**Foldable camera quadcopter: product brief**

**Who and why**
- For beginners who film on trips. The buyer is an importer who sells under its own brand and renews the order each year on its record of returns. Owners must therefore be able to put common damage right themselves.

**Volume**
- 100,000 a year.

**Size and mass**
- Ready to fly: under 250 g, the limit of the lightest legal class. Aim for 215 g.
- Folded, it fits the buyer's carry case: 190 x 145 x 65 mm inside.
- In flight: no more than 350 mm across, front to back and side to side, with the rotors turning.

**Flight**
- 24 minutes of hover. Label rating: 7.4 V, 31 W in hover.
- Full thrust at least 1.8 times the weight.
- Holds its position by satellite outdoors and by sight of the floor indoors.
- The camera looks anywhere from level to straight down, set from the remote control.

**Knocks and landings**
- An arm that flies into something gives way before the force at its rotor reaches 4 N, and is set back by hand.
- A foot takes 12 N sideways.

**Owner's tasks**
- Changes the battery without tools, and charges it outside the craft with the buyer's Micro-USB B lead.
- Changes a damaged blade with one small key.

**Environment**
- Dry weather, grass and dust. No rain rating.

**Maker**
- A plastics moulder with a hand assembly line.
- No mould may have more than two slides.
- Soldering inside the craft is done from above, with every joint in view.

**Design reasoning**

**What the brief fixes**

The case and the 250 g limit pull against the flight time. Hover takes 31 W x 0.4 h = 12.4 Wh, so the battery will be about a third of the mass. I size the structure for 246 g, my estimate by pieces. That is 2.41 N, or 0.60 N per rotor in hover.

The structural cases are:
- full thrust of about 1.4 N at the end of an arm
- a knock at a rotor
- 12 N sideways at a foot

**Fitting four rotors into the case**

1. **Each arm has two links.** The inner link is 35 mm long and the outer 48.5 mm. A one-piece arm would be 83.5 mm long, while the front and rear roots are only 89.5 mm apart along the body. Folded, the two arms on a side would want the same strip beside the waist. Lifting one over the other by a link's 16 mm would raise its blades from about 55 to 71 mm, and the case has 65. With elbows, the pods lie one behind the other.

2. **The elbows fold for packing and the roots give way in a knock.** The rear elbows fold 145°. The front ones stop at 134° against the shoulder. The roots swing 45° rearward only.

3. **The rotors are 128 mm across, on centres 184 mm apart.** That makes 312 mm in flight. At the 350 mm limit the same centres would take 166 mm rotors, whose tips would reach about 18 mm over the shoulders. At 128 mm only the outer front corners of the body come under the tips. The blades rise outward at 3°, which lifts the tips by 57 x tan 3° = 3 mm.

**Lift and energy**

4. **Motors are 1503 outrunners of 2,200 rpm/V, driving directly.** They give 4.3 mN m per ampere, so the 4 A limit gives 17 mN m. A rotor needs 5.4 mN m in hover, against 9 rated, and about 13 at full speed, which is therefore for short bursts only. With 1.4 N at 10,000 rpm, hover comes at 10,000 x √(0.60/1.4) = 6,550 rpm.

5. **Blades are nylon with 30 % glass, each free on a steel shoulder screw.** Spinning pulls them straight, and they swing aside when they hit something. A blade of about 0.9 g, centred 30 mm out, pulls 30 N at 10,000 rpm. Acting about 4 mm above the bell, that bends the M2 thread to about 350 MPa, so the screw is tempered to class 10.9. Its 1.5 mm hexagon lets the owner change a blade. A nylon patch locks its thread: liquid thread-locker would have to be renewed at each change, and without it a blade can fly off. Spare blades come with new screws.

6. **The battery is two 2,200 mAh pouch cells in series.** They hold 7.4 x 2.2 = 16.3 Wh, of which 24 minutes uses 76 %. They have 1.8 mm of room to swell. The pack slides in from the tail on rails, and its ribbed end stands out as a grip. The thumb that holds this grip also lifts the latch, at about 4 N.

**Joints that hold in flight and let go in a crash**

7. **An acetal spring ring holds each root and elbow.** Two teeth drop into notches. A front root's ring is 1.4 mm thick and lets go at about 0.26 N m, which is 3.1 N at the rotor, 83.5 mm away. An elbow lets go at about 0.10 N m, nearly six times the motor's reaction. A rear arm struck square from the side has a lever of only 83.5 x sin 37° = 50 mm, and would take 5.2 N with the front ring. Its own ring is 1.2 mm thick and lets go at 0.26 x (1.2/1.4)³ = 0.164 N m, which is 3.3 N from the side. From straight ahead its lever is 83.5 x cos 37° = 67 mm, so it takes 2.5 N. The front rings stay stiffer, since below 0.10 x 83.5/48.5 = 0.17 N m the front roots would turn before the elbows when the arms are folded. A front elbow also folds rearward and lets go before its root, at 0.10/(0.0485 x cos 32°) = 2.4 N.

8. **Each root has two bearings.** Thrust puts 1.4 x 83.5 = 117 N mm on it. A journal in the frame's ear and a spigot under the top shell stand about 11 mm apart, so each carries about 11 N. The journal alone would have to take this moment in a 2 mm thick ear.

9. **The elbow turns on a 4 mm post moulded under the upper cheek.** A screw from below ties the post to the lower cheek, so the fork can't spread and no screw shows on top.

10. **Each leg hangs from the cover of its outer link.** A lip enters the pod and a screw stands on each side of the leg. Legs on the body would be lighter to hold but would give a much narrower stance.

**Body and camera**

11. **An inner frame joins the arms.** It forms the battery tunnel, the four ears and the deck for the main board. The hull and top shell close round it with walls of 1.1 and 1.15 mm. All are ABS.

12. **The tilt servo rides inside the camera's barrel.** Outside a cheek, its 10.8 mm would widen the camera. Even 9 g at 11.5 mm needs only 1 mN m, against 15 rated. A stabilised gimbal would add motors and mass that the 250 g limit can't spare.

13. **Satellite receiver and compass sit under the top shell, ahead of the main board.** A downward camera looks through the belly for indoor flight.

**Making 100,000 a year**

- Shells, links, covers, frame, pack case and camera housing: moulded ABS with draft. The arms on one diagonal share version A, and those on the other are its mirror image, B.
- Only two moulds have slides: the camera bracket has two, for its cheeks, and the battery tray one, for its end cap and latch.
- Blades: gated at the hub, so that the fibres run to the tip.
- Detent rings and retaining discs: moulded acetal. Lenses and camera face: polycarbonate. Feet: TPE.
- Blade screws: headed from wire, thread rolled, hardened, blackened and given a nylon patch.
- Foam pads: die-cut.
- Main, battery and light boards: FR4, etched and reflowed.
- Bought: motors, servo, cameras, receiver, video board, cells, battery connector, switch and standard screws.

**Wires through the hinges**

- Each arm carries three 28 AWG phase wires and a 32 AWG lamp pair. They cross the elbow beside its post and leave the root through the hollow spigot.
- They are soldered on the main board's open upper face before the top shell goes on.
- Camera and servo leads pass through a hollow trunnion. The servo, receiver and video board leads end in plugs.

**Order of assembly**

1. Screw the motor into the outer link, lay the wires, and close it with the leg cover, foot and lamp.
2. Set the detent ring and outer link on the fork floor, close with the inner link, and key the root's ring under it: white for a front arm, black for a rear one.
3. Seat the four arms in the frame and fix their retaining discs.
4. Fit camera, nose bezel, downward camera and video board to the hull, and plug both cameras into the video board.
5. Lower in the frame, then fit main board and receiver. Solder and plug in.
6. Place the button, lower the top shell over it and screw the shell on from below. Two of its screws go in through the empty battery tunnel.
7. Fit the blades and slide in the pack.

For service, six screws under the hull and two in the tunnel open the shell.

**Check against the brief**

- Mass: the 215 g aim is missed, at an estimated 246 g. That is 4 g under the legal limit, to be weighed. Cells without any reserve would save only 0.24 x 66 = 16 g of the 31 g excess, so I ask the buyer whether 246 g will do.
- Carry case: met, about 170 x 129 x 59 mm with the blades laid along the arms, in 190 x 145 x 65 mm.
- Width in flight: met, 312 mm both ways against 350.
- 24 minutes at 7.4 V and 31 W: the cells' 16.3 Wh cover the 12.4 Wh if hover at 246 g draws no more than 31 W; to be tested.
- Thrust: 4 x 1.25/2.41 = 2.1 times the weight at the low estimate, against 1.8; to be tested.
- Position holding: sensors fitted; to be tested.
- Camera from level to straight down: met, 90°; setting it from the remote control is to be tested.
- Arm gives way below 4 N: in forward flight 2.4 N in front and 2.5 N at the rear by estimate, and 0.164/(0.0835 x sin 37°) = 3.3 N for a rear arm struck square from the side, to be tested; missed for knocks along an arm, and for a front arm struck from the side or from behind. The rear roots hold over nine times the motor's 17 mN m; their hold in flight is to be tested. No hinge turns under a knock along its arm, and the front arms would have to swing forward too, their blades over the nose. The model has no joint for either, and the buyer must say whether the arms may stay firm in these ways. Setting an arm back by hand: met, since the notch at the end of its swing lets go at the same torque, at most about 3.1 N at the rotor.
- Foot, 12 N sideways: missed where a hinge can turn. Elsewhere the leg sees 6 to 9 MPa, depending on the direction, against about 40 for ABS; the joint is to be tested. A push toward the fold lets the elbow go first, at 100/56.3 = 1.8 N. A push the other way on a rear foot lets the root go, at 164/91.3 = 1.8 N. The 4 N limit at the rotor forces both; whether a foot may fold away there is also the buyer's to decide.
- Battery change: met without tools, by the thumb latch. Blade change: met with one key, since the screw's nylon patch needs no fresh thread-locker; whether the patch of a used screw stands refitting is to be tested at full speed.
- Micro-USB charging: the pack has the socket; its board carries a charger that steps 5 V up to 8.4 V, to be tested.
- Two slides at most, and soldering from above: met.
- Grass and dust: to be tested, since motors and vents are open.
- 100,000 a year: the processes suit it; the number of cavities is not costed.

**Weak spots**

- The front tips pass close over the body's front corners: about 4.7 mm in hover, and 1.5 mm in fast flight with all play taken up. Whether moulding tolerances and the arms' flexing leave them clear is open until tested; if not, the blades must be shortened.
- A front arm struck from behind or from the side meets its stops and doesn't yield; that stands only if the buyer agrees.
- The camera isn't stabilised, so gusts show in the picture.
- The craft takes 62 tapping screws, which is much hand work.

design.py (build123d, millimetres) builds the pieces and their assembly, and ends with product, the parts list, where each made piece names the folder of its shop programs. Its other words: bodies: what moves as one, the first standing still; joins: how the copies of a body hold; joints: a tree, each at 0 in the pose drawn; stops: copies that meet at the end of a range; cables: drawn only; order: each copy with the way it comes from, and how far; show: about six seconds of the product at work; limbs: a latch, tab or flap that bends as part of its piece; yearly: how many are made in a year; spec: the ratings, loads, sizes and flows of such a product; drives: what moves each axis; tools: tool points with their payload; balances: it walks, flies, swims or balances. Part 1 of 3:

FILE: design.py
"""Folding GPS camera quadcopter. The nose points to -y and the craft's left side to +x."""

import math
from functools import cache

from build123d import *


# ---- Mouldings and their screws
WALL = 1.1
SHELL = 1.15  # top shell
RIB = 1.2  # ribs and webs that locate or stop something
THIN = 1.0  # frame, battery case and the arms' sides and floors
DRAFT = 0.6
SKIN_DRAFT = 1
GAP = 0.1  # seams between mouldings
RUN = 0.2  # running play on a diameter
SCREW, SMALL_SCREW = 1.7, 1.4  # tapping screws
PILOT = {SCREW: 1.35, SMALL_SCREW: 1.1}
CLEAR = {SCREW: 1.9, SMALL_SCREW: 1.6}
HEAD_ROOM = {SCREW: 3.6, SMALL_SCREW: 3.0}
BOSS = {SCREW: 3.8, SMALL_SCREW: 3.2}

# ---- Axes
SPAN = 320
ROTOR_XY = 92
TIP_TRIM, CONING = 4, 3  # shorter and raised, so that the front tips clear the shoulder in flight, with all play taken up
BLADE_R = SPAN / 2 - ROTOR_XY - TIP_TRIM
INNER_L, OUTER_L = 35, 48.5
FRONT_SWEEP, REAR_SWEEP = -32, 37
ROOT_FOLD = 45  # an arm gives way rearward when it strikes something; the elbows fold it for packing
ELBOW_FOLD, FRONT_FOLD = 145, 134  # a front link ends on the shoulder
BLADE_ANGLE, BLADE_SWING = 54.5, 128
TILT_Y, TILT_Z = -84.5, 19

# ---- Body
SEAM_Z, BELLY_Z, CHINE_Z = 29, 16, 21.2
WAIST_X, SHOULDER_X = 23.3, 32.3
NOSE_Y, TAIL_Y, BELLY_FRONT_Y = -95.8, 50.6, -73.5
EYE_CORNER = (30.5, -80.9)
NOSE_X = EYE_CORNER[0] + NOSE_Y - EYE_CORNER[1]
SHOULDER_FRONT_Y, SHOULDER_REAR_Y, WAIST_FRONT_Y, WAIST_REAR_Y = -66, -28, -12, 33.5
TAIL_X = 18.1
FLANK = [(SHOULDER_X, SHOULDER_FRONT_Y, 30), (SHOULDER_X, SHOULDER_REAR_Y, 3), (WAIST_X, WAIST_FRONT_Y, 2), (WAIST_X, WAIST_REAR_Y, 8), (TAIL_X, TAIL_Y + 0.3, 3)]
# The back, row by row: y, height of the middle panel's edge, height of the ridge, then three points (x, z) down the shoulder
PANEL_X, RIDGE_X = 13.8, 16.3
BACK = [
    (-99, 43.9, 46.1, 24.5, 45.2, 29, 42.3, 32.3, 34),
    (-83, 48.1, 51.5, 25, 50, 29.5, 46.8, 32.6, 38),
    (-66, 51.9, 55, 25, 52, 30.3, 47.4, 33.6, 38.5),
    (-48, 55.2, 57.3, 25, 53.8, 30.5, 48.8, 33.8, 40),
    (-31, 57.7, 58.2, 25, 54.3, 30.7, 49.6, 35, 42),
    (-19, 58.3, 58.2, 22.2, 55, 27.5, 49.8, 33, 42),
    (-7, 58.2, 57.9, 19.7, 55.5, 23, 50.5, 28, 42),
    (10, 57.5, 57.1, 19.6, 55, 23, 50.3, 27.5, 42),
    (30, 56.2, 55.8, 19.6, 54.1, 23, 50.2, 27.5, 42),
    (54, 54.4, 53.9, 19.6, 52.3, 23, 48.6, 27.5, 41),
]
CROWN = 0.4
SEAM_LINE = [(-100, 39.2), (-93.3, 39.2), (-86.8, 34.2), (-81, 33.4), (SHOULDER_FRONT_Y, SEAM_Z)]
FLARE_Z = 27
CHIN_LINE = [(-100, 37.6), (-93.6, 36.4), (-87.4, 32.1), (-81, 31.2), (-73, 28.6), (SHOULDER_FRONT_Y, FLARE_Z)]
CHIN_RECESS = (15, -87.8, 0.8)  # over the camera: half width, rear end, depth
WING_X, WING_FRONT_Y, WING_TIP_Z, WING_SLOPE = 29, 29.2, 44.5, 27
VENTS_Y, VENT_L, VENT_X, VENT_Z = (-1, 11.5, 24), 8, 19.4, 50.8
LAMP = (23.4, -81.5, 41.6)
EYE = [(15.8, 44), (24.2, 46.4), (26.8, 45.4), (27.9, 41.8), (27.9, 36.5), (24.4, 36.4), (19.4, 39.9)]
BEZEL = [(17.75, 39.3), (24, 34.35), (29.8, 33.6), (29.8, 45.2), (28.7, 45.2), (27.2, 47.1, 3), (24, 48.1, 8), (16.8, 46.3), (14.2, 43.4)]
BEZEL_END = (29.7, -81.7)
SHELL_SCREWS = [(26.3, -71, 30.5), (26.5, -31.6, 30.5), (20.1, 17.75, SEAM_Z - WALL)]  # x, y and seat
TAIL_SCREW = (10, 46.85, 47.5)  # ties the shell to the frame beside the rear roots: x, y and seat
BEZEL_SCREW, BEZEL_SEAT_Y = (8, 41.5), -90  # x and z

# ---- Inner link
LINK_W, LINK_Z0, LINK_Z1, LINK_BEVEL = 17, 27, 43, 2.2
FORK_Z0, FORK_Z1 = 29.5, 38.9
ROOT_R, HEEL_L, TAPER_END = 6.8, 9, 11
OVAL_W, GROOVE_W, GROOVE_DEPTH = 11, 0.5, 0.25
SPIGOT_D, SPIGOT_BORE, SPIGOT_Z, SPIGOT_SLOT, SPIGOT_PLAY = 6.6, 4.4, 39.6, 3.4, 0.15  # the root's upper bearing
JOURNAL_D, DISC_D, DISC_T, DISC_SCREW_PITCH = 8, 12, 1.3, 4.4
EAR_R, EAR_Z0, EAR_Z1 = 7.2, 29.4, 31.4
RECESS_Z = 34
PIVOT_D, PIVOT_PLAY, PIVOT_SHOULDER, PIVOT_SOCKET = 4, 0.1, 5.6, 0.6  # the elbow's post
LINK_SCREWS, LINK_SEAT_Z = [(11.2, -3.6), (21, -4.2)], 28.5

ELBOW_RING, ROOT_RING = (12.6, 8.2, 1.0), (13.4, 8.4, 1.4)  # outside, bore and thickness: 22 and 54 N/mm
REAR_ROOT_RING = (*ROOT_RING[:2], 1.2)  # 34 N/mm, so that a rear arm also gives way when struck from the side
PRELOAD, RING_LIFT = 0.25, 0.85  # how far a seated ring is bent, and the room that it has to bend
TOOTH_TOP, TOOTH_FLANK, TOOTH_RISE = 0.4, 35, 0.25
RAMP_ANGLE, RAMP_RISE = 20, 0.2  # draws a link home from 8 degrees off
PEG_D, PAD_D, PEG_ANGLE = 1.2, 2.1, 135

# ---- Outer link, pod and leg
ARM_W, ARM_Z0, ARM_Z1, ARM_BEVEL = 15, 29.7, 38.7, 0.7
STOP_L = 5.4
POD_D, POD_BORE, POD_Z1, POD_BEVEL, POD_FLOOR_Z = 23.8, 20, 42.4, 1.4, 35.5
DASHES, DASH_ROW, DASH = (20, 25.5, 31), 4.3, (3, 1)
COVER_SCREW, COVER_SEAT_Z, ARM_LAMP_X = (10.5, 0), 31.2, 21.5
SOLE_SCREW_R, SOLE_SCREW_ANGLE, SOLE_SEAT_Z, SOLE_LIP_Z = 7.8, 64, 29.9, 32.5  # a screw on each side of the leg
DETENT_Z, BUSH_Z = 30.3, 31.8  # the cover's notched face, and the end of the bush that backs it
SOLE_Z, FOOT_H = 28.4, 2.2
LEG = [(4.5, -4.7, 1.4), (10.2, -4.7, 1.5), (11.4, 0, 9), (10.2, 4.7, 1.5), (4.5, 4.7, 1.4)]
LEG_DRAFT, FOOT_X, FOOT_PAD, FOOT_STEM = 1.6, 7.8, (4.2, 6.8), (2.6, 4.8, 3)

# ---- Motor 1503 and blades
BELL_D, BELL_Z1 = 18.5, 46.5
MOTOR_PCD, MOTOR_SCREW, MOUNT_T = 10, 1.6, 1.3
SHAFT_D, BEARING_D, BEARING_W = 2, 5, 2.5
HUB_PITCH, HUB_D, HUB_H = 10, 6.2, 5.9
BLADE_THREAD, BLADE_PITCH, BLADE_THREAD_L = 2, 0.4, 2.9  # M2
THREAD_RELIEF = (2.1, 0.5)  # in the bell, for the thread's run-out
SHOULDER_D, SHOULDER_L, BLADE_HEAD = 3, 4.5, (4.0, 1.3)
BLADE_PLAY, BLADE_END_PLAY = 0.13, 0.1  # free on its shoulder, so that spinning pulls it straight; head and bell keep its droop to 1.1 degrees
# Blade, row by row: radius, leading edge (y, z above the bell), trailing edge (y, z), thickness
AEROFOIL = [
    (7, 2.0, 4.4, -2.0, 3.1, 1.9),
    (10, 3.9, 4.9, -3.6, 2.0, 1.6),
    (15, 5.5, 5.7, -5.9, 0.8, 1.35),
    (22, 5.9, 6.1, -7.6, 0.3, 1.2),
    (32, 5.6, 5.8, -8.6, 0.3, 1.15),
    (44, 4.8, 5.2, -8.5, 1.1, 1.05),
    (BLADE_R - 11.5, 3.6, 4.9, -6.9, 2.4, 1.0),
    (BLADE_R - 4, 1.8, 4.9, -4.8, 3.7, 0.92),
    (BLADE_R - 0.1, -0.4, 4.8, -3.3, 4.3, 0.87),
]
CAMBER = 0.05
BLADE_WALL, TAPER_L, TRAILING_EDGE = 0.85, 1, 0.4  # the section keeps the least wall that fills, and tapers to its trailing edge only at the end

# ---- Lamps
LENS_D, LENS_FLANGE, LENS_FLANGE_T, LENS_H, LENS_DOME = 6.4, 8, 1, 3.4, 1.2
LENS_HOLLOW = (4.4, 1.5)
SMALL_BOARD_T = 0.8

# ---- Camera
BARREL_R, BARREL_X = 9, 17
SNOUT, SNOUT_L, SNOUT_R, SNOUT_DRAFT = (24.4, 17.2), 11.5, 3, 2
FACE, FACE_T, FACE_BOW = (20.6, 13.6), 1, (0.3, 0.6)
EYE_X, OPTIC_D = -4.8, 7  # M7 lens barrel
CAMERA_SCREW = (14.4, 5.6)
CHEEK_X0, CHEEK_X1, CHEEK_R, CHEEK_BEVEL = 17.2, 18.5, 8.6, 0.4
CAP_R, CAP_H, CAP_TAIL = 5.4, 2.2, (8.8, 7.2)
CAP_SEAT, CAP_ROOF = CHEEK_X1 + WALL, CHEEK_X1 + CAP_H - WALL
STUB_D, STUB_X = 6.2, 13.2
BRACKET_Z, BRACKET_BOSS, BRACKET_BOSS_Z = 27.6, (9, -77.2), 33
SERVO, SERVO_AXIS, SERVO_X = (10.8, 13.5, 6.2), 4.2, -0.3  # 2 g servo
SPLINE_D, SPLINE_ROOT, SPLINE_TEETH = 3, 2.6, 15  # the servo's output
MODULE, MODULE_RIB = (8.5, 5), 3  # camera module's holder, and where its ribs stand off the lens axis

# ---- Battery pack, frame and boards
CELL = (30, 66, 9.5)  # 953066 pouch cell
SWELLING = 1.8  # room over the two cells, which thicken by 8 to 9 % as they age
PACK_X, PACK_Y0, PACK_Y1, PACK_Z0 = 16.25, -27.2, 55.4, 23  # its end stands out of the tail as a grip
PACK_Z1 = PACK_Z0 + THIN + 2 * CELL[2] + SWELLING + WALL
MOUTH_Y, RAIL_RAMP = 49.3, 30  # where the tunnel ends, and the lead-in of its rails
PACK_SCREW = (12.6, -22.4)
PACK_BOARD, PACK_BOARD_Y = (29.6, 20.2, 0.8), -15.4
TAB_X, TAB_Z, TAB, TAB_SLOT = 9, 2.5, (4, 0.3), (4.6, 0.6)  # plus at +x; the upper cell lies turned over, so that the two are in series
LATCH_W, LATCH_T, LATCH_Y, LATCH_Z = 12, 2.2, 25.4, 17.6  # about 4 N on its thumb pad free it
BARB_Y, BARB_L = 43, 4.5
USB_X, USB_MOUTH = 8.6, (7.8, 2.8)  # Micro-USB B charging socket
CHARGE_LAMP_X, CHARGE_WINDOW = -9.1, 1.8
PLUG_X, PLUG_Z, PLUG_W, PLUG_H, PLUG_BLADES = -2, 41.5, 11, 6, (-3, -1, 1, 3)  # blade connector of 2 mm pitch
PLUG_Y, PLUG_L, PLUG_COLLAR = PACK_Y0 - 0.35, 5, (13.4, 3.5)  # each half has a collar that a moulding holds
TUNNEL_X, TUNNEL_Z = 16.85, PACK_Z1 + 0.3
DECK_Z = TUNNEL_Z + THIN
FRAME_SCREWS, PLATE_Y = [(15, -62), (20, 22.4)], -65
BOARD_W, BOARD_Y0, BOARD_Y1, BOARD_Z, BOARD_T = 33, -33.5, 45, 49.3, 0.8
BOARD_SCREWS = [(13, -8), (13, 41.5)]
GPS, GPS_Y, GPS_Z, GPS_SCREW = (24, 27), -49.5, 46.4, (9, -60.3)
VIDEO, VIDEO_Y, VIDEO_Z, VIDEO_SCREWS = (25, 36), 4, 20.6, [(9.8, -11.3), (-9.8, 19.3)]
FLOW_Y, FLOW = -42, (8.5, 3.5, 5)  # downward camera
BARO = (0, 18.5)
BUTTON_W, BUTTON_Z, BUTTON_TRAVEL = 8, 52.5, 0.3

# ---- Wiring
PHASE_D, LAMP_WIRE_D = 0.7, 0.5  # 28 and 32 AWG
WIRE_PAD_X, BRIDGE_Y, PHASE_PITCH = 14.6, (-18, 29), 2.5  # solder pads on the main board
ARM_LAMP_PAD_Y, NOSE_LAMP_PAD_Y, LAMP_PAD_PITCH = (-12.6, 35.2), -24.2, 1.5
ANTENNA_PAD_Y = 13.5
RECEIVER_SOCKET_X, SERVO_SOCKET_X, VIDEO_SOCKET, VIDEO_WIRE_Y = 9, -12, (12, 4.5), 5.5  # JST SH
CAMERA_WIRE_X, CAMERA_WIRE_RISE, CAMERA_WIRE_HOLE = -19.05, 20, (3.6, 6)  # passes the servo's JST SH plug, 2.8 x 5
LIGHT_PAD_PITCH = 2.4


# ================================================================ features


def polar(r, angle, about=(0, 0)):
    return about[0] + r * math.cos(math.radians(angle)), about[1] + r * math.sin(math.radians(angle))


def slope(angle):
    return math.tan(math.radians(angle))


def box(x0, x1, y0, y1, r=0):
    return [(x0, y0, r), (x1, y0, r), (x1, y1, r), (x0, y1, r)]


def centred(w, h, r=0, at=(0, 0)):
    return box(at[0] - w / 2, at[0] + w / 2, at[1] - h / 2, at[1] + h / 2, r)


def bowed(w, h, r, bow):
    """A rounded rectangle whose sides and ends bulge."""
    x, y = w / 2 - bow[0], h / 2 - bow[1]
    side, end = (w / 2, 0, y * y / bow[0] / 2), (0, h / 2, x * x / bow[1] / 2)
    half = [(x, -y, r), side, (x, y, r), end]
    return [*half, *((-a, -b, c) for a, b, c in half)]


def flipped(corners):
    return [(-c[0], *c[1:]) for c in reversed(corners)]


def both_sides(corners):
    """The corners of the +x side, and their mirror images."""
    return [*corners, *flipped(corners)]


def bends(corners):
    """Each corner (x, y, radius) of an outline, with the directions into and out of it."""
    spots = [Vector(*c[:2]) for c in corners]
    for k, c in enumerate(corners):
        yield spots[k], (spots[k] - spots[k - 1]).normalized(), (spots[(k + 1) % len(spots)] - spots[k]).normalized(), c[2] if len(c) > 2 else 0


def inset(corners, by):
    """An anticlockwise outline moved inward."""
    moved = []
    for spot, a, b, r in bends(corners):
        spot += Vector(-a.Y - b.Y, a.X + b.X) * by / (1 + a.dot(b))
        r = r and r - math.copysign(1, a.cross(b).Z) * by
        moved.append((spot.X, spot.Y, r if r > 0.25 else 0))
    return moved


def outline(corners, plane=Plane.XY):
    """A sketch of lines and corner radii."""
    with BuildSketch(plane) as sketch:
        with BuildLine():
            ends = []
            for spot, a, b, r in bends(corners):
                turn = math.acos(max(-1, min(1, a.dot(b))))
                ends.append((spot - a * r * math.tan(turn / 2), spot + b * r * math.tan(turn / 2)))
                if r:
                    ThreePointArc(ends[-1][0], spot + (b - a).normalized() * r * (1 / math.cos(turn / 2) - 1), ends[-1][1])
            for before, after in zip(ends, ends[1:] + ends[:1]):
                if (before[1] - after[0]).length > 1e-6:
                    Line(before[1], after[0])
        make_face()
    return sketch.sketch


def prism(corners, z0, z1, taper=0, plane=Plane.XY):
    """An outline at z0 extruded to z1, narrowing by the taper."""
    way = plane.z_dir * math.copysign(1, z1 - z0)
    with BuildPart() as part:
        extrude(outline(corners, plane.offset(z0)), abs(z1 - z0), dir=way)
        if taper:
            draft([f for f in part.faces() if abs(f.normal_at().dot(way)) < 0.01], Plane(plane.offset(z0).origin, z_dir=way), taper)
    return part.part


def pad(corners, z0, z1, taper=0, plane=Plane.XY):
    add(prism(corners, z0, z1, taper, plane))


def pocket(corners, z0, z1, taper=0, plane=Plane.XY):
    add(prism(corners, z0, z1, taper, plane), mode=Mode.SUBTRACT)


def posts(spots, d, z0, z1, taper=0, plane=Plane.XY, mode=Mode.ADD):
    """Round bosses of diameter d at z0, narrowing toward z1."""
    height, foot = abs(z1 - z0), (Align.CENTER, Align.CENTER, Align.MIN)
    with Locations(*[Plane(plane.from_local_coords((*s[:2], z0)), plane.x_dir, plane.z_dir * (z1 - z0)) for s in spots]):
        if taper:
            Cone(d / 2, d / 2 - height * slope(taper), height, align=foot, mode=mode)
        else:
            Cylinder(d / 2, height, align=foot, mode=mode)


def holes(spots, d, z0, z1, taper=0, plane=Plane.XY):
    posts(spots, d, z0, z1, taper, plane, Mode.SUBTRACT)


def pilots(spots, screw, z0, z1, plane=Plane.XY):
    """Pilot holes for tapping screws that enter at z0, with a lead-in."""
    holes(spots, PILOT[screw], z0, z1, plane=plane)
    holes(spots, screw + GAP, z0, z0 + math.copysign(0.3, z1 - z0), 45, plane)


def turned(profile, at=(0, 0), mode=Mode.ADD):
    """A profile (r, z) revolved about an upright axis."""
    revolve(outline(profile, Plane.XZ).moved(Location((*at, 0))), Axis((*at, 0), (0, 0, 1)), mode=mode)


def stations(rows, count):
    """Rows at even steps, on smooth curves through the given ones that don't overshoot."""
    rates = [[(v - u) / (b[0] - a[0]) for u, v in zip(a, b)] for a, b in zip(rows, rows[1:])]
    slopes = [rates[0], *([2 * p * q / (p + q) if p * q > 0 else 0 for p, q in zip(a, b)] for a, b in zip(rates, rates[1:])), rates[-1]]
    for i in range(count):
        at = rows[0][0] + (rows[-1][0] - rows[0][0]) * i / (count - 1)
        k = min(sum(r[0] <= at for r in rows), len(rows) - 1) - 1
        h = rows[k + 1][0] - rows[k][0]
        t = (at - rows[k][0]) / h
        yield [(1 + 2 * t) * (1 - t) ** 2 * a + t * (1 - t) ** 2 * h * p + t * t * (3 - 2 * t) * b + t * t * (t - 1) * h * q for a, b, p, q in zip(rows[k], rows[k + 1], slopes[k], slopes[k + 1])]


def root_of(sweep):
    """Root axis of a left arm."""
    return polar(-INNER_L - OUTER_L, sweep, (ROTOR_XY, math.copysign(ROTOR_XY, sweep)))


FRONT_ROOT, REAR_ROOT = root_of(FRONT_SWEEP), root_of(REAR_SWEEP)
FRONT = Plane.XZ  # sketches seen from the nose: x and z; depth is -y
SIDE = Plane.YZ  # sketches seen from the left side: y and z; depth is x
PLAN = both_sides([(NOSE_X, NOSE_Y, 4), (*EYE_CORNER, 3), *FLANK])
PLAN_OPEN = both_sides([(EYE_CORNER[0] - 2.2, EYE_CORNER[1] - 18, 3), *FLANK])
OVER, TOP = 70, 60  # clear of everything; clear of the back
EAVE_Z = LINK_Z1 + 0.25


# ================================================================ body


@cache
def back(depth=0):
    """The body's back and shoulders, lofted from nose to tail, so deep under the skin."""
    sections = []
    for y, panel, ridge, *shoulder in stations(BACK, 16):
        side = [*reversed(list(zip(shoulder[::2], shoulder[1::2]))), (RIDGE_X, ridge), (PANEL_X, panel)]
        foot = (side[0][0] + 1, BELLY_Z)
        ring = [c[:2] for c in inset([foot, *side, (0, panel + CROWN), *flipped([foot, *side])], depth)]
        with BuildSketch(FRONT.offset(-y)) as section:
            with BuildLine():
                for half in (ring[:6], ring[:6:-1]):
                    Line(half[0], half[1])
                    add(Edge.make_spline([Vector(p) for p in half[1:5]], parameters=[0, 0.43, 0.71, 1]))
                    Line(half[4], half[5])
                add(Edge.make_spline([Vector(p) for p in ring[5:8]], parameters=[0, 0.5, 1]))
                Line(ring[-1], ring[0])
            make_face()
        sections.append(section.sketch)
    with BuildPart() as part:
        loft(sections)
    return part.part


@cache
def skin(depth=0, open_nose=False):
    """The upper body within its plan outline, so deep under the skin."""
    below = 4
    with BuildPart() as part:
        pad(inset(PLAN_OPEN if open_nose else PLAN, depth - below * slope(SKIN_DRAFT)), SEAM_Z - below, TOP, SKIN_DRAFT)
        add(back(depth), mode=Mode.INTERSECT)
    return part.part


def nose_opening():
    """The shell's hollow, open toward the nose, where its side walls end square on the bezel."""
    x, y = BEZEL_END
    return skin(SHELL, True) + paired(prism([(x - 3, y + 3), (x - 3, y - 3), (x + 3, y - 3)], SEAM_Z - 1, BEZEL[3][1] + RUN))


def under(line, lift=0):
    """All that lies under a line along the body."""
    line = [(y, z + lift) for y, z in [*line, (OVER, line[-1][1])]]
    return prism([(line[0][0], 0), (OVER, 0), *reversed(line)], -OVER, OVER, plane=SIDE)


def front_sweep():
    """The room that a front link swings through."""
    half, folded = LINK_W / 2 + 0.3, FRONT_SWEEP + ROOT_FOLD
    edge = lambda angle, side, along: polar(along, angle, polar(half, angle + 90 * side, FRONT_ROOT))
    return [edge(FRONT_SWEEP, -1, 0), edge(FRONT_SWEEP, -1, 30), edge(folded, 1, 30), edge(folded, 1, half * slope(ROOT_FOLD / 2)), edge(FRONT_SWEEP, 1, -HEEL_L)]


def wing(depth=0):
    """The eave over a rear root."""
    eave = [(10, WING_FRONT_Y), (WAIST_X, WING_FRONT_Y), (WING_X, WING_FRONT_Y + 4, 3), (WING_X, TAIL_Y, 3), (10, TAIL_Y)]
    top = WING_TIP_Z - depth / math.cos(math.radians(WING_SLOPE))
    rise = lambda x: (x, top + (WING_X - x) * slope(WING_SLOPE))
    with BuildPart() as part:
        pad(inset(eave, depth), LINK_Z1 - depth, TOP, SKIN_DRAFT)
        add(prism([(TAIL_X - 3, 0), (WING_X + 2, 0), rise(WING_X + 2), rise(TAIL_X + 1), (TAIL_X - 3, rise(TAIL_X + 1)[1])], -OVER, OVER, plane=FRONT), mode=Mode.INTERSECT)
    return part.part


def ray(start, angle, r0, r1, width):
    """A strip from r0 to r1 along a direction."""
    return [polar(side * width / 2, angle + 90, polar(r, angle, start)) for r, side in ((r0, -1), (r1, -1), (r1, 1), (r0, 1))]


def paired(shape):
    return [shape, shape.mirror(Plane.YZ)]


@cache
def shell_fittings():
    """Bosses, ribs and vent pads, which hang from the inside of the top shell."""
    with BuildPart() as part:
        for x, y, seat in SHELL_SCREWS:
            posts(both_sides([(x, y)]), BOSS[SCREW] - 0.2, seat + WALL, TOP, -DRAFT)
        x, y, seat = SHELL_SCREWS[2]
        add(paired(prism(box(x, WAIST_X, y - 1.3, y + 1.3), seat + WALL + GAP, TOP, -0.5)))
        # The front spigots' stems, each tied to the shoulder by a rib in line with its load
        posts(both_sides([FRONT_ROOT]), SPIGOT_D + RUN, EAVE_Z, TOP, -DRAFT)
        add(paired(prism(ray(FRONT_ROOT, FRONT_SWEEP, 0, 16, THIN), EAVE_Z + RUN, TOP, -0.5)))
        add(paired(prism(box(VENT_X - THIN, WAIST_X, VENTS_Y[0] - VENT_L / 2 - THIN, VENTS_Y[-1] + VENT_L / 2 + THIN), VENT_Z - THIN, TOP, -SKIN_DRAFT)))
        add(skin(SHELL / 2), mode=Mode.INTERSECT)
    return part.part


def spigot_way(root, angle):
    """The bore of a spigot, and the slot by which the wires leave it, on the side that thrust and landing don't load."""
    with BuildPart() as part:
        posts([root], SPIGOT_BORE, SPIGOT_Z - 1, TOP, DRAFT)
        pad(ray(root, angle, 0, 6, SPIGOT_SLOT), SPIGOT_Z - 1, TOP, DRAFT)
    return part.part


def make_top_shell():
    roots, (tail_x, tail_y, tail_seat) = both_sides([FRONT_ROOT, REAR_ROOT]), TAIL_SCREW
    with BuildPart() as part:
        add(skin())
        add(paired(wing()))
        add(nose_opening(), mode=Mode.SUBTRACT)
        add(under(SEAM_LINE), mode=Mode.SUBTRACT)
        add(shell_fittings())
        # Openings for the arms, the pack and the button
        add(paired(prism(front_sweep(), SEAM_Z - 1, EAVE_Z, DRAFT)), mode=Mode.SUBTRACT)
        pocket(box(-OVER, OVER, WING_FRONT_Y - 0.3, OVER), SEAM_Z - 1, EAVE_Z, DRAFT)
        pocket(box(-TAIL_X, TAIL_X, WAIST_REAR_Y, OVER), LINK_Z1, DECK_Z + 0.3, SKIN_DRAFT)
        pocket(centred(BUTTON_W + 0.5, 5, at=(0, TAIL_Y)), DECK_Z, BUTTON_Z + 0.15, SKIN_DRAFT)
        # Spigots that the links turn on; the eaves are cored out beside them
        posts(roots, SPIGOT_D, EAVE_Z, SPIGOT_Z + 0.3, 0.5)
        posts(roots, SPIGOT_D - 2 * (EAVE_Z - SPIGOT_Z - 0.3) * slope(0.5), SPIGOT_Z + 0.3, SPIGOT_Z, 35)
        core = prism(box(TAIL_X - 1, REAR_ROOT[0] - 4.2, WING_FRONT_Y + 5, TAIL_Y - 1.4), LINK_Z1, TOP, DRAFT)
        add(paired(wing(THIN) & core), mode=Mode.SUBTRACT)
        add(paired(spigot_way(REAR_ROOT, 180) & (wing(THIN) + prism(centred(OVER, 2 * OVER), SPIGOT_Z - 1, LINK_Z1))), mode=Mode.SUBTRACT)
        add(paired(spigot_way(FRONT_ROOT, 135) & skin(SHELL + 0.05)), mode=Mode.SUBTRACT)
        # Bosses for the tail's screws
        with BuildPart():
            posts(both_sides([(tail_x, tail_y)]), BOSS[SMALL_SCREW] - RUN, tail_seat + THIN, TOP, -0.5)
            add(paired(prism(box(tail_x - 1, tail_x + 1, tail_y, TAIL_Y), tail_seat + THIN + RUN, TOP, -0.5)))
            add(skin(SHELL / 2), mode=Mode.INTERSECT)
        pilots(both_sides([(tail_x, tail_y)]), SMALL_SCREW, tail_seat + THIN, tail_seat + THIN + 4.6)
        # Three vents in each shoulder
        vent = prism(box(VENT_X, WAIST_X + 2, -VENT_L / 2, VENT_L / 2), VENT_Z, TOP, -SKIN_DRAFT) + prism(centred(1.1, VENT_L - 3, at=(VENT_X + 0.8, 0)), VENT_Z, VENT_Z - 2)
        with Locations(*[(0, y) for y in VENTS_Y]):
            add(paired(vent), mode=Mode.SUBTRACT)
        for x, y, seat in SHELL_SCREWS:
            pilots(both_sides([(x, y)]), SCREW, seat + WALL, seat + WALL + 6.5)
    return part.part


def eye_funnel(grow, proud):
    """The hollow from a lamp's lens out to the slanted corner of the nose."""
    facet = lambda x: EYE_CORNER[1] + x - EYE_CORNER[0] - proud
    throat = [polar(LENS_D / 2 + 0.6, angle, LAMP[::2]) for angle in (150, 90, 45, 0, -50, -105, -160)]
    mouth, throat = (inset(ring[::-1], -grow) for ring in (EYE, throat))
    rings = [[(x, facet(x), z) for x, z, _ in mouth], [(x, LAMP[1] + grow, z) for x, z, _ in throat]]
    with BuildPart() as part:
        loft([Face(Wire.make_polygon(ring)) for ring in rings], ruled=True)
    return part.part


def make_nose_bezel():
    lamps, seat = both_sides([LAMP[::2]]), -LAMP[1] - WALL
    with BuildPart() as part:
        pad(inset(PLAN, 0.05), SEAM_Z, TOP, SKIN_DRAFT)
        pocket(inset(PLAN, WALL + 0.05), SEAM_Z, TOP, SKIN_DRAFT)
        add(paired(eye_funnel(WALL, -0.9) & prism(inset(PLAN, WALL / 2), SEAM_Z, TOP, SKIN_DRAFT)))
        add(prism([*BEZEL, (0, BEZEL[-1][1] + CROWN), *flipped(BEZEL)], seat, -NOSE_Y, plane=FRONT), mode=Mode.INTERSECT)
        x, y = BEZEL_END[0] - 0.9, BEZEL_END[1] + 0.7
        add(paired(prism([(x, y), (x + 3, y - 3), (x + 3, y + 3), (x, y + 3)], SEAM_Z, TOP)), mode=Mode.SUBTRACT)
        add(paired(eye_funnel(0, 0.3)), mode=Mode.SUBTRACT)
        holes(lamps, LENS_D + GAP, seat - 1, seat + WALL + 0.5, plane=FRONT)
        # Bosses that are screwed to the hull's lugs
        posts(both_sides([BEZEL_SCREW]), BOSS[SMALL_SCREW], WALL - BEZEL_SEAT_Y, -NOSE_Y - WALL, -DRAFT, FRONT)
        pilots(both_sides([BEZEL_SCREW]), SMALL_SCREW, WALL - BEZEL_SEAT_Y, 4.55 - BEZEL_SEAT_Y, FRONT)
    return part.part


BELLY = both_sides([(WAIST_X, BELLY_FRONT_Y, 4), *FLANK[-2:-1], (TAIL_X, MOUTH_Y)])
BELLY_DRAFT, CHINE_ANGLE = 4, 40


def tub(depth=0):
    """The belly, so deep under the skin."""
    chine = CHINE_Z + depth * slope(CHINE_ANGLE / 2)
    with BuildPart() as part:
        pad(inset(BELLY, depth), SEAM_Z, BELLY_Z + depth, BELLY_DRAFT)
        side = WAIST_X - depth - (SEAM_Z - chine) * slope(BELLY_DRAFT)
        bevel = [(side + 4 * slope(CHINE_ANGLE), chine + 4), (side - 8 * slope(CHINE_ANGLE), chine - 8), (OVER, chine - 8), (OVER, chine + 4)]
        add(paired(prism(bevel, -OVER, 100, plane=FRONT)), mode=Mode.SUBTRACT)
    return part.part


def make_lower_hull():
    floor, sill = BELLY_Z + WALL, LINK_Z0 - 0.3
    guide_x, rail_x, rail_z = PACK_X + 0.35, 14, PACK_Z0 - 0.05
    flare = both_sides([(NOSE_X, NOSE_Y, 4), (*EYE_CORNER, 3), *FLANK[:2], (WAIST_X - 3.6, WAIST_FRONT_Y + 6.4)])
    cups, frame = both_sides([BRACKET_BOSS]), both_sides(FRAME_SCREWS)
    with BuildPart() as part:
        # Belly, with the flare that closes the nose and shoulders from below
        add(prism(inset(flare, 0.05), BELLY_Z, OVER) & under(SEAM_LINE) - under(CHIN_LINE))
        add(tub())
        add(prism(inset(flare, WALL), BELLY_Z, OVER) - under(CHIN_LINE, WALL), mode=Mode.SUBTRACT)
        half, end, depth = CHIN_RECESS
        add(prism(box(-half - WALL, half + WALL, NOSE_Y + WALL / 2, end + WALL), BELLY_Z, OVER) & under(CHIN_LINE, WALL + depth) - under(CHIN_LINE, WALL / 2))
        add(prism(box(-half, half, NOSE_Y - 1, end), FLARE_Z, TOP, SKIN_DRAFT) & under(CHIN_LINE, depth), mode=Mode.SUBTRACT)
        add(tub(WALL), mode=Mode.SUBTRACT)
        pocket(inset(BELLY, WALL), SEAM_Z, SEAM_Z + 5)
        pocket(box(-guide_x, guide_x, MOUTH_Y - 2.4, OVER), floor, SEAM_Z, -DRAFT)  # the tunnel's mouth
        # Bosses, rails and guides
        with BuildPart():
            posts(frame, BOSS[SCREW], EAR_Z0, BELLY_Z, -DRAFT)
            posts(both_sides([SHELL_SCREWS[2]]), HEAD_ROOM[SCREW] + 2, SEAM_Z, BELLY_Z, -DRAFT)
            posts(VIDEO_SCREWS, BOSS[SMALL_SCREW], VIDEO_Z, BELLY_Z, -DRAFT)
            ramp = under([(PACK_Y0 - 1, rail_z), (MOUTH_Y - 0.5 - (rail_z - floor) / slope(RAIL_RAMP), rail_z), (MOUTH_Y, floor - 0.5 * slope(RAIL_RAMP))])
            add(paired(prism(box(rail_x, rail_x + WALL, PACK_Y0, MOUTH_Y - RUN), rail_z, BELLY_Z, -DRAFT) & ramp))
            for y in (PACK_Y0 + 4, 2):
                add(paired(prism(box(guide_x + 0.3, WAIST_X, y, y + WALL + GAP), SEAM_Z - GAP, BELLY_Z, -DRAFT)))
            pad(centred(FLOW[0] + 2.7, FLOW[0] + 2.7, 1, (0, FLOW_Y)), floor + 2.5, BELLY_Z)
            add(tub(WALL / 2) + prism(inset(BELLY, SHELL + 0.15), SEAM_Z, OVER), mode=Mode.INTERSECT)
        pocket(centred(FLOW[0] + RUN, FLOW[0] + RUN, at=(0, FLOW_Y)), floor, floor + 4)
        with BuildPart():
            for x, y, seat in SHELL_SCREWS[:2]:
                posts(both_sides([(x, y)]), HEAD_ROOM[SCREW] + 2.1, seat + WALL, FLARE_Z, -DRAFT)
            posts(cups, BOSS[SCREW] + 2.5, BRACKET_BOSS_Z + WALL, FLARE_Z, -DRAFT)
            add(under(CHIN_LINE, WALL / 2), mode=Mode.SUBTRACT)
        # Forked lugs for the bezel's screws
        with BuildPart():
            x, z = BEZEL_SCREW
            add(paired(prism(box(x - 3, x + 3, BEZEL_SEAT_Y - WALL + 0.02, BEZEL_SEAT_Y - 0.02), z + 1.6, SEAM_Z, -0.5)))
            add(paired(prism(centred(CLEAR[SMALL_SCREW], 3, at=(x, BEZEL_SEAT_Y)), z - CLEAR[SMALL_SCREW] / 2, TOP, -SKIN_DRAFT)), mode=Mode.SUBTRACT)
            add(under(CHIN_LINE, depth + WALL / 2), mode=Mode.SUBTRACT)
        # Lips that line up the top shell
        add(paired(prism(box(WAIST_X - SHELL - GAP - WALL, WAIST_X - SHELL - GAP, WAIST_FRONT_Y + 4, 12), SEAM_Z + 1.2, BELLY_Z + 2, -DRAFT) & (tub(WALL / 2) + prism(inset(BELLY, SHELL + GAP), SEAM_Z, OVER))))
        # Room for the links, the pack and its latch
        add(paired(prism(front_sweep(), sill, SEAM_Z + 4)), mode=Mode.SUBTRACT)
        pocket(box(-OVER, OVER, WING_FRONT_Y - 0.3, OVER), sill, SEAM_Z + 1)
        pocket(box(-LATCH_W / 2 - 0.4, LATCH_W / 2 + 0.4, BARB_Y - BARB_L - 0.5, BARB_Y + 0.15), BELLY_Z - 1, floor + 1)
        # Screw holes, the downward camera's window, cable hole and air slots
        for x, y, seat in SHELL_SCREWS:
            holes(both_sides([(x, y)]), HEAD_ROOM[SCREW] - GAP, seat, BELLY_Z - 1 if y > 0 else FLARE_Z - 0.01, -DRAFT)
            holes(both_sides([(x, y)]), CLEAR[SCREW], seat, seat + WALL)
        holes(cups, BOSS[SCREW] + RUN, BRACKET_BOSS_Z, FLARE_Z + 1.5, -DRAFT)
        holes(cups, CLEAR[SCREW], BRACKET_BOSS_Z, BRACKET_BOSS_Z + WALL)
        pilots(frame, SCREW, EAR_Z0, EAR_Z0 - 6.5)
        pilots(VIDEO_SCREWS, SMALL_SCREW, VIDEO_Z, VIDEO_Z - 3.8)
        holes([(0, FLOW_Y)], FLOW[2] + RUN, BELLY_Z, floor)
        add(paired(prism(box(TAIL_SCREW[0] - 1.6, TAIL_SCREW[0] + 1.6, TAIL_SCREW[1] - 1.6, OVER, 1.5), BELLY_Z - 1, floor + 1)), mode=Mode.SUBTRACT)
        pocket(centred(*CAMERA_WIRE_HOLE, at=(CAMERA_WIRE_X, BELLY_FRONT_Y + 1.6)), TILT_Z + 2.8, SEAM_Z + 5, -DRAFT)
        pocket(box(rail_x - 1, rail_x + 2, VIDEO_WIRE_Y - 1.5, VIDEO_WIRE_Y + 1.5), floor + 2, rail_z + 1, -SKIN_DRAFT)
        for x in (-6, -2, 2, 6):
            pocket(centred(1.4, 16, 0.6, (x, VIDEO_Y)), BELLY_Z, floor)
    return part.part


def ear(root, neck):
    """An ear of the frame: round about the root, its two flanks ROOT_FOLD apart, which are the link's stops."""
    flank = lambda side, x: (x, (tip := polar(-EAR_R / math.sin(math.radians(ROOT_FOLD / 2)), neck, root))[1] + (x - tip[0]) * slope(neck + side * ROOT_FOLD / 2))
    return flank, (*polar(-EAR_R / math.sin(math.radians(ROOT_FOLD / 2)), neck, root), EAR_R)


def heel_facing():
    """The way that the back of an inner link's heel faces: it is tangent to the round end."""
    return math.degrees(math.atan2(LINK_W / 2, -HEEL_L) + math.acos(ROOT_R / math.hypot(HEEL_L, LINK_W / 2)))


def track_r(ring):
    return (ring[0] + ring[1]) / 4


def radial(section, at, angle, r0, r1):
    """A section (across, z) drawn out along a radius."""
    return prism(section, r0, r1, plane=Plane((*at, 0), (*polar(1, angle + 90), 0), (*polar(1, angle), 0)))


def notches(ring, at, angles, z, way):
    """Seats for a detent ring's two teeth: steep flanks that hold, and ramps that lead in."""
    shoulder = TOOTH_TOP / 2 + TOOTH_RISE * slope(TOOTH_FLANK)
    half = [(TOOTH_TOP / 2 - 0.05 * slope(TOOTH_FLANK), RAMP_RISE + TOOTH_RISE + 0.05), (shoulder, RAMP_RISE), (shoulder + (RAMP_RISE + 0.05) / slope(RAMP_ANGLE), -0.05)]
    section = [(across, z + way * depth) for across, depth in both_sides(half)]
    for angle in (a + opposite for a in angles for opposite in (0, 180)):
        add(radial(section, at, angle, ring[1] / 2 - 0.3, ring[0] / 2 + 0.7), mode=Mode.SUBTRACT)


def make_frame():
    outer, front, rear, neck_x = TUNNEL_X + THIN, PACK_Y0 - 0.45, MOUTH_Y, 9
    pip = PEG_ANGLE - 90
    posts_at, gps, tail = both_sides(BOARD_SCREWS), both_sides([GPS_SCREW]), both_sides([TAIL_SCREW[:2]])
    with BuildPart() as part:
        # Battery tunnel, whose roof is the board's deck
        pad(box(-outer, outer, front - THIN - RUN, rear), EAR_Z0, DECK_Z, DRAFT)
        pocket(box(-TUNNEL_X, TUNNEL_X, front, OVER), EAR_Z0, TUNNEL_Z, DRAFT)
        pocket(box(PLUG_X - PLUG_W / 2 - RUN, PLUG_X + PLUG_W / 2 + RUN, front - 3, front + 5.6), PLUG_Z - PLUG_H / 2 - RUN, DECK_Z + 1, -DRAFT)
        for y, size in ((-13.2, (19, 11.4)), (5, (26, 19)), (27, (26, 19))):
            pocket(centred(*size, 2, (0, y)), TUNNEL_Z - 1, DECK_Z + 1)
        pocket([(-23, EAR_Z0 - 1), (19, EAR_Z0 - 1), (12, TUNNEL_Z - 4, 2), (-17, TUNNEL_Z - 4, 2)], -OVER, OVER, plane=SIDE)
        # Front plate and rear ears
        flank, nose = ear(FRONT_ROOT, FRONT_SWEEP + 270 - ROOT_FOLD / 2)
        corner_x = nose[0] + (PLATE_Y - nose[1]) / slope(FRONT_SWEEP + 270)
        pad(both_sides([(corner_x, PLATE_Y, 2), nose, (*flank(-1, neck_x), 1), (neck_x, front - 10, 3), (outer - 1, front - 0.7)]), EAR_Z0, EAR_Z1)
        pocket(centred(9, 22, 2, (0, -45)), EAR_Z0, EAR_Z1)
        flank, nose = ear(REAR_ROOT, REAR_SWEEP - 180 - ROOT_FOLD / 2)
        tab_x, tab_y, wall_x = WAIST_X - SHELL - RUN, FRAME_SCREWS[1][1] - 2.4, outer - THIN / 2
        add(paired(prism([(wall_x, tab_y), (tab_x, tab_y, 1), flank(1, tab_x), nose, flank(-1, wall_x)], EAR_Z0, EAR_Z1)))
        # Buttresses that the heels of the open rear links butt on
        facing = REAR_SWEEP - heel_facing()
        heel = lambda along: polar(along, facing + 90, polar(ROOT_R, facing, REAR_ROOT))
        buttress = prism([(wall_x, heel(8.8)[1]), heel(8.8), heel(6.4), (wall_x, heel(6.4)[1])], EAR_Z1 - GAP, DECK_Z, 0.5)
        add(paired(buttress & prism([(0, EAR_Z0), (WAIST_X, EAR_Z0), (WAIST_X, RECESS_Z + 3), (wall_x, DECK_Z - GAP), (0, DECK_Z - GAP)], -OVER, OVER, plane=FRONT)))
        for side in (1, -1):
            for (x, y), angles in ((FRONT_ROOT, (FRONT_SWEEP + pip, FRONT_SWEEP + pip + ROOT_FOLD)), (REAR_ROOT, (REAR_SWEEP - pip, REAR_SWEEP - pip + ROOT_FOLD))):
                holes([(side * x, y)], JOURNAL_D + RUN, EAR_Z0, EAR_Z1)
                notches(ROOT_RING, (side * x, y), [side * a for a in angles], EAR_Z1, -1)
        holes(both_sides(FRAME_SCREWS), CLEAR[SCREW], EAR_Z0, EAR_Z1)
        # Two cheeks hold the plug's collar against the front wall, so that the main board takes no push or pull
        x, y = PLUG_COLLAR[0] / 2, PLUG_Y - PLUG_L
        cheek = [(x - 3, y - RIB), (x + RIB, y - RIB), (x + RIB, front - 0.6), (x, front - 0.6), (x, y), (x - 3, y)]
        with Locations((PLUG_X, 0)):
            add(paired(prism(cheek, EAR_Z1, PLUG_Z + PLUG_H / 2, 0.5)))
        # Seats for the tail's screws, whose heads lie sunk in the tunnel's roof
        posts(tail, HEAD_ROOM[SMALL_SCREW] + 1.8, DECK_Z, TAIL_SCREW[2] + THIN)
        holes(tail, HEAD_ROOM[SMALL_SCREW], TUNNEL_Z, TAIL_SCREW[2])
        holes(tail, CLEAR[SMALL_SCREW], TAIL_SCREW[2], TAIL_SCREW[2] + THIN)
        # Posts for the main board and the receiver
        posts(posts_at, BOSS[SMALL_SCREW], BOARD_Z, DECK_Z, -DRAFT)
        pilots(posts_at, SMALL_SCREW, BOARD_Z, TUNNEL_Z)
        posts(gps, BOSS[SCREW] - 0.2, GPS_Z, EAR_Z1, -DRAFT)
        pilots(gps, SCREW, GPS_Z, GPS_Z - 6)
        add(paired(prism(centred(1, 4, at=(6.5, GPS_Y + GPS[1] / 2 - 1)), GPS_Z, EAR_Z1, -DRAFT)))
    return part.part


def make_power_button():
    inner, foot = TAIL_Y - SHELL - 0.45, DECK_Z + 0.05
    with BuildPart() as part:
        pad(box(-BUTTON_W / 2 - 1.2, BUTTON_W / 2 + 1.2, foot, BUTTON_Z + 0.6, 0.4), -inner, WALL - inner, plane=FRONT)
        pad(box(-BUTTON_W / 2, BUTTON_W / 2, foot + 0.3, BUTTON_Z, 0.6), -inner, -TAIL_Y - 0.6, plane=FRONT)
        posts([(0, BOARD_Z + BOARD_T + 0.9)], 1.8, WALL - inner, -BOARD_Y1 - 1.5, plane=FRONT)
    return part.part


# ================================================================ arms: x along the link, +y the side that the elbow folds to


def root_corner(heel, taper_end):
    """Where the two tangents to the root's round end meet."""
    touch = [math.degrees(math.atan2(p[1], p[0]) + way * math.acos(ROOT_R / math.hypot(*p))) % 360 for p, way in ((heel, 1), (taper_end, -1))]
    return (*polar(ROOT_R / math.cos(math.radians(touch[1] - touch[0]) / 2), sum(touch) / 2), ROOT_R)


def slant(y, behind=0):
    """A point on the flank of the folded outer link, or so far behind it."""
    fold = math.radians(180 - ELBOW_FOLD)
    return INNER_L - (ARM_W / 2 + 0.03 + behind + y * math.cos(fold)) / math.sin(fold), y


HALF = LINK_W / 2
LINK = [(-HEEL_L, HALF), root_corner((-HEEL_L, HALF), (TAPER_END, -HALF)), (TAPER_END, -HALF), (INNER_L + HALF, -HALF, HALF), (INNER_L + HALF, HALF, HALF)]
STOP_X, STEP_X, ELBOW = INNER_L - STOP_L, EAR_R + GAP, (INNER_L, 0)
FORK_START, STOP_Y = slant(HALF)[0], (STOP_X - slant(0)[0]) / (slant(1)[0] - slant(0)[0])
PIVOT_TIP = PIVOT_D - 2 * (ARM_Z1 + 0.02 - LINK_SEAT_Z - THIN - 0.2) * slope(0.5)
DISC_SCREWS = [(0, side * DISC_SCREW_PITCH / 2) for side in (1, -1)]


def bevelled(corners, z0, z1, bevel):
    """A drafted body whose top edge is bevelled."""
    pad(corners, z0, z1 - bevel, DRAFT)
    pad(inset(corners, (z1 - bevel - z0) * slope(DRAFT)), z1 - bevel, z1, 44)

@cache
def make_inner_link_a():
    roof, seat, bore = LINK_Z1 - WALL, LINK_SEAT_Z + THIN, SPIGOT_D + SPIGOT_PLAY
    with BuildPart() as part:
        bevelled(LINK, LINK_Z0, LINK_Z1, LINK_BEVEL)
        with BuildPart(mode=Mode.SUBTRACT):
            bevelled(inset(LINK, THIN), LINK_Z0, roof, LINK_BEVEL - THIN / 2)
            for x, y in LINK_SCREWS:  # ribs from the wall to the bosses
                pocket(box(x - THIN / 2, x + THIN / 2, -LINK_W, y), seat + GAP, LINK_Z1, -DRAFT)
            # The buttress that the open outer link butts on
            pocket([(STOP_X - 6, THIN / 2 - HALF), (STOP_X + 0.6, THIN / 2 - HALF), (STOP_X + 0.6, STOP_Y - RUN), (STOP_X - 1, STOP_Y - RUN)], FORK_Z0 + GAP, LINK_Z1, -DRAFT)
        # The fork's mouth, whose two ends are the elbow's stops, and the recess for the frame's ear
        pocket([(STOP_X - 0.04, -LINK_W), (OVER, -LINK_W), (OVER, LINK_W), (FORK_START, LINK_W), (FORK_START, 0), (STOP_X - 0.04, 0)], LINK_Z0, FORK_Z1, DRAFT)
        pocket(box(-LINK_W, STEP_X, -LINK_W, HALF - THIN), LINK_Z0, RECESS_Z, DRAFT + 0.2)
        # The oval panel
        oval = [(4.5, -OVAL_W / 2), (INNER_L + OVAL_W / 2, -OVAL_W / 2, OVAL_W / 2), (INNER_L + OVAL_W / 2, OVAL_W / 2, OVAL_W / 2), (4.5, OVAL_W / 2)]
        extrude(outline(oval, Plane.XY.offset(LINK_Z1)) - outline(inset(oval, GROOVE_W), Plane.XY.offset(LINK_Z1)), GROOVE_DEPTH, dir=(0, 0, -1), mode=Mode.SUBTRACT)
        # The elbow's post, whose screw ties the two cheeks together
        posts([ELBOW], PIVOT_SHOULDER, ARM_Z1 + 0.02, roof, -DRAFT)
        posts([ELBOW], PIVOT_D, ARM_Z1 + 0.02, seat + 0.2, 0.5)
        posts([ELBOW], PIVOT_TIP, seat + 0.2, seat, 45)
        posts(LINK_SCREWS, BOSS[SCREW] - 0.2, seat, roof, -DRAFT)
        pilots([*LINK_SCREWS, ELBOW], SCREW, seat, seat + 6.5)
        holes([ELBOW], PILOT[SCREW], seat + 6.5, roof - WALL, SKIN_DRAFT)
        # Bush for the shell's spigot
        posts([(0, 0)], bore + 2 * THIN, SPIGOT_Z, roof, -DRAFT)
        holes([(0, 0)], bore, LINK_Z1, SPIGOT_Z, 0.5)
        holes([(0, 0)], bore + 0.6, LINK_Z1, LINK_Z1 - 0.35, 45)
    return part.part


def make_inner_link_b():
    with BuildPart() as part:
        add(make_inner_link_a().mirror(Plane.XZ))
    return part.part


@cache
def make_fork_floor_a():
    inner, floor, step = HALF - THIN - GAP, LINK_Z0 + THIN, RECESS_Z + THIN
    inside = inset(LINK, THIN + GAP)
    cheek = [(STOP_X + GAP, -HALF), *LINK[-2:], (FORK_START + GAP, HALF), (FORK_START + GAP, inner - THIN / 2), slant(inner - THIN / 2, THIN / 2), (STOP_X - THIN, STOP_Y), (STOP_X - THIN, GAP - inner), (STOP_X + GAP, GAP - inner)]
    pegs = lambda ring, at: [polar(track_r(ring), PEG_ANGLE + half, at) for half in (0, 180)]
    screws, seat = [*LINK_SCREWS, ELBOW], LINK_SEAT_Z + THIN
    with BuildPart() as part:
        # Floor, lower cheek and the slanted wall that closes the fork
        add(prism(inside, LINK_Z0, floor) & prism(box(STEP_X + THIN / 2, STOP_X + 1, -LINK_W, LINK_W), LINK_Z0, floor))
        pad(cheek, LINK_Z0, FORK_Z0)
        pocket([(STOP_X + 0.3, -HALF + THIN), *inset(LINK, THIN)[-2:], slant(HALF - THIN, -0.6), (STOP_X + 0.3, STOP_Y + 0.55)], floor, FORK_Z0)
        pad([slant(STOP_Y + 1.3, GAP), slant(inner, GAP), slant(inner - 1, RIB + GAP), slant(STOP_Y + 0.3, RIB + GAP)], floor, FORK_Z1 - GAP, 0.5)
        posts([ELBOW], PIVOT_TIP + 2 * THIN, floor, seat + PIVOT_SOCKET)
        holes([ELBOW], PIVOT_TIP + 0.05, seat, seat + PIVOT_SOCKET)
        holes(pegs(ELBOW_RING, ELBOW), PEG_D + GAP, LINK_Z0, floor)
        # Raised floor and journal of the root
        with BuildPart():
            pad(inside, LINK_Z0, step, DRAFT)
            pocket(box(STEP_X + RIB + GAP, OVER, -LINK_W, LINK_W), LINK_Z0, step, -DRAFT)
            pocket(box(-OVER, STEP_X + 0.06, -LINK_W, LINK_W), LINK_Z0, RECESS_Z, DRAFT)
        posts([(0, 0)], JOURNAL_D, EAR_Z0 + 0.3, RECESS_Z, -0.5)
        posts([(0, 0)], JOURNAL_D, EAR_Z0 + 0.3, EAR_Z0 - 0.02, 45)
        pocket(centred(5.4, 1.4, 0.6), EAR_Z0 + THIN, step, -SKIN_DRAFT)
        pilots(DISC_SCREWS, SMALL_SCREW, EAR_Z0 - 0.02, step)
        holes(pegs(ROOT_RING, (0, 0)), PEG_D + GAP, RECESS_Z, step)
        # Screw seats
        posts(LINK_SCREWS, HEAD_ROOM[SCREW] + 2, LINK_Z0, seat)
        holes(screws, HEAD_ROOM[SCREW], LINK_Z0, LINK_SEAT_Z)
        holes(screws, CLEAR[SCREW], LINK_SEAT_Z, seat)
    return part.part


def make_fork_floor_b():
    with BuildPart() as part:
        add(make_fork_floor_a().mirror(Plane.XZ))
    return part.part


def detent_ring(ring, room):
    """A ring that stands on two pads and springs between them, under its two teeth. room: from its seat to the notched face."""
    outside, bore, thick = ring
    pads, top, tip = [polar(track_r(ring), PEG_ANGLE + half) for half in (0, 180)], RING_LIFT + thick, room + RAMP_RISE + TOOTH_RISE + PRELOAD
    tooth = both_sides([(TOOTH_TOP / 2 + (tip - top) * slope(TOOTH_FLANK), top), (TOOTH_TOP / 2, tip)])
    with BuildPart() as part:
        posts([(0, 0)], outside, RING_LIFT, top)
        holes([(0, 0)], bore, RING_LIFT, top)
        posts(pads, PAD_D, 0, RING_LIFT)
        posts(pads, PEG_D, 0, -0.9)
        for half in (0, 180):
            add(radial(tooth, (0, 0), PEG_ANGLE - 90 + half, bore / 2 + 0.05, outside / 2 - 0.15))
    return part.part


def make_detent_washer():
    return detent_ring(ELBOW_RING, DETENT_Z - LINK_Z0 - THIN)


def make_root_washer():
    return detent_ring(ROOT_RING, RECESS_Z - EAR_Z1)


def make_rear_root_washer():
    return detent_ring(REAR_ROOT_RING, RECESS_Z - EAR_Z1)


def make_retaining_disc():
    with BuildPart() as part:
        posts([(0, 0)], DISC_D, 0, -DISC_T)
        chamfer(part.edges().group_by(Axis.Z)[0], 0.3)
        holes(DISC_SCREWS, CLEAR[SMALL_SCREW], 0, -DISC_T)
    return part.part


POD = (OUTER_L, 0)
ARM = [(-STOP_L, -ARM_W / 2), (OUTER_L, -ARM_W / 2), (OUTER_L, ARM_W / 2), (-ARM_W, ARM_W / 2, ARM_W / 2), (-STOP_L, ARM_W / 2 - (ARM_W - STOP_L) * 4 / 3)]
MOTOR_HOLES = [polar(MOTOR_PCD / 2, angle) for angle in (0, 120, 240)]
SOLE_SCREWS = [polar(SOLE_SCREW_R, side * SOLE_SCREW_ANGLE, POD) for side in (1, -1)]
ARM_WIRE = (0, 4.7)  # where the wires leave the outer link
CLAMP_X, CLAMP_Z, CLAMP_GAP = COVER_SCREW[0], 35.2, 1.0  # two jaws that the cover's screw draws onto the wires


@cache
def make_outer_link_a():
    roof, floor, bore = ARM_Z1 - WALL, POD_FLOOR_Z - MOUNT_T, PIVOT_D + PIVOT_PLAY
    r, lean = POD_D / 2, (POD_Z1 - POD_BEVEL - ARM_Z0) * slope(SKIN_DRAFT)
    with BuildPart() as part:
        bevelled(ARM, ARM_Z0, ARM_Z1, ARM_BEVEL)
        turned([(0, ARM_Z0), (r, ARM_Z0), (r - lean, POD_Z1 - POD_BEVEL), (POD_BORE / 2 + 0.5, POD_Z1), (0, POD_Z1)], POD)
        holes([POD], POD_BORE - RUN, POD_FLOOR_Z, POD_Z1, -SKIN_DRAFT)
        # Hollow from below
        with BuildPart(mode=Mode.SUBTRACT):
            pad(inset(ARM, THIN), ARM_Z0, roof, DRAFT)
            holes([POD], POD_BORE + 2 * THIN, floor, ARM_Z1, -SKIN_DRAFT)
            posts([POD], POD_D - 2 * THIN, ARM_Z0, floor, DRAFT)
        posts([COVER_SCREW], BOSS[SCREW], COVER_SEAT_Z + THIN, roof, -SKIN_DRAFT)
        posts(SOLE_SCREWS, BOSS[SCREW], SOLE_SEAT_Z + THIN, floor, -SKIN_DRAFT)
        pad(box(CLAMP_X - THIN / 2, CLAMP_X + THIN / 2, 1.5, ARM_W / 2 - THIN / 2), CLAMP_Z + CLAMP_GAP / 2, roof, -SKIN_DRAFT)
        posts([(0, 0)], bore + 2 * THIN - GAP, BUSH_Z, roof, -DRAFT)
        holes([(0, 0)], bore, ARM_Z1, BUSH_Z, 0.5)
        holes([(0, 0)], bore + 0.5, ARM_Z1, ARM_Z1 - 0.3, 45)
        pilots([COVER_SCREW], SCREW, COVER_SEAT_Z + THIN, roof)
        pilots(SOLE_SCREWS, SCREW, SOLE_SEAT_Z + THIN, POD_FLOOR_Z)
        # Motor screws, shaft end and wire ways
        holes([(OUTER_L + x, y) for x, y in MOTOR_HOLES], MOTOR_SCREW + RUN, floor, POD_FLOOR_Z)
        holes([POD], 4.5, floor, POD_FLOOR_Z)
        pocket(centred(4.2, 4.4, 1, (OUTER_L - 7.3, 0)), floor, POD_FLOOR_Z)
        pocket(centred(5.6, 2.9, 1.4, ARM_WIRE), roof, ARM_Z1)
        # Two rows of three dashes
        for x in DASHES:
            for side in (1, -1):
                pocket(centred(*DASH, 0.4, (x, side * DASH_ROW)), ARM_Z1 - 0.3, ARM_Z1)
    return part.part


def make_outer_link_b():
    with BuildPart() as part:
        add(make_outer_link_a().mirror(Plane.XZ))
    return part.part
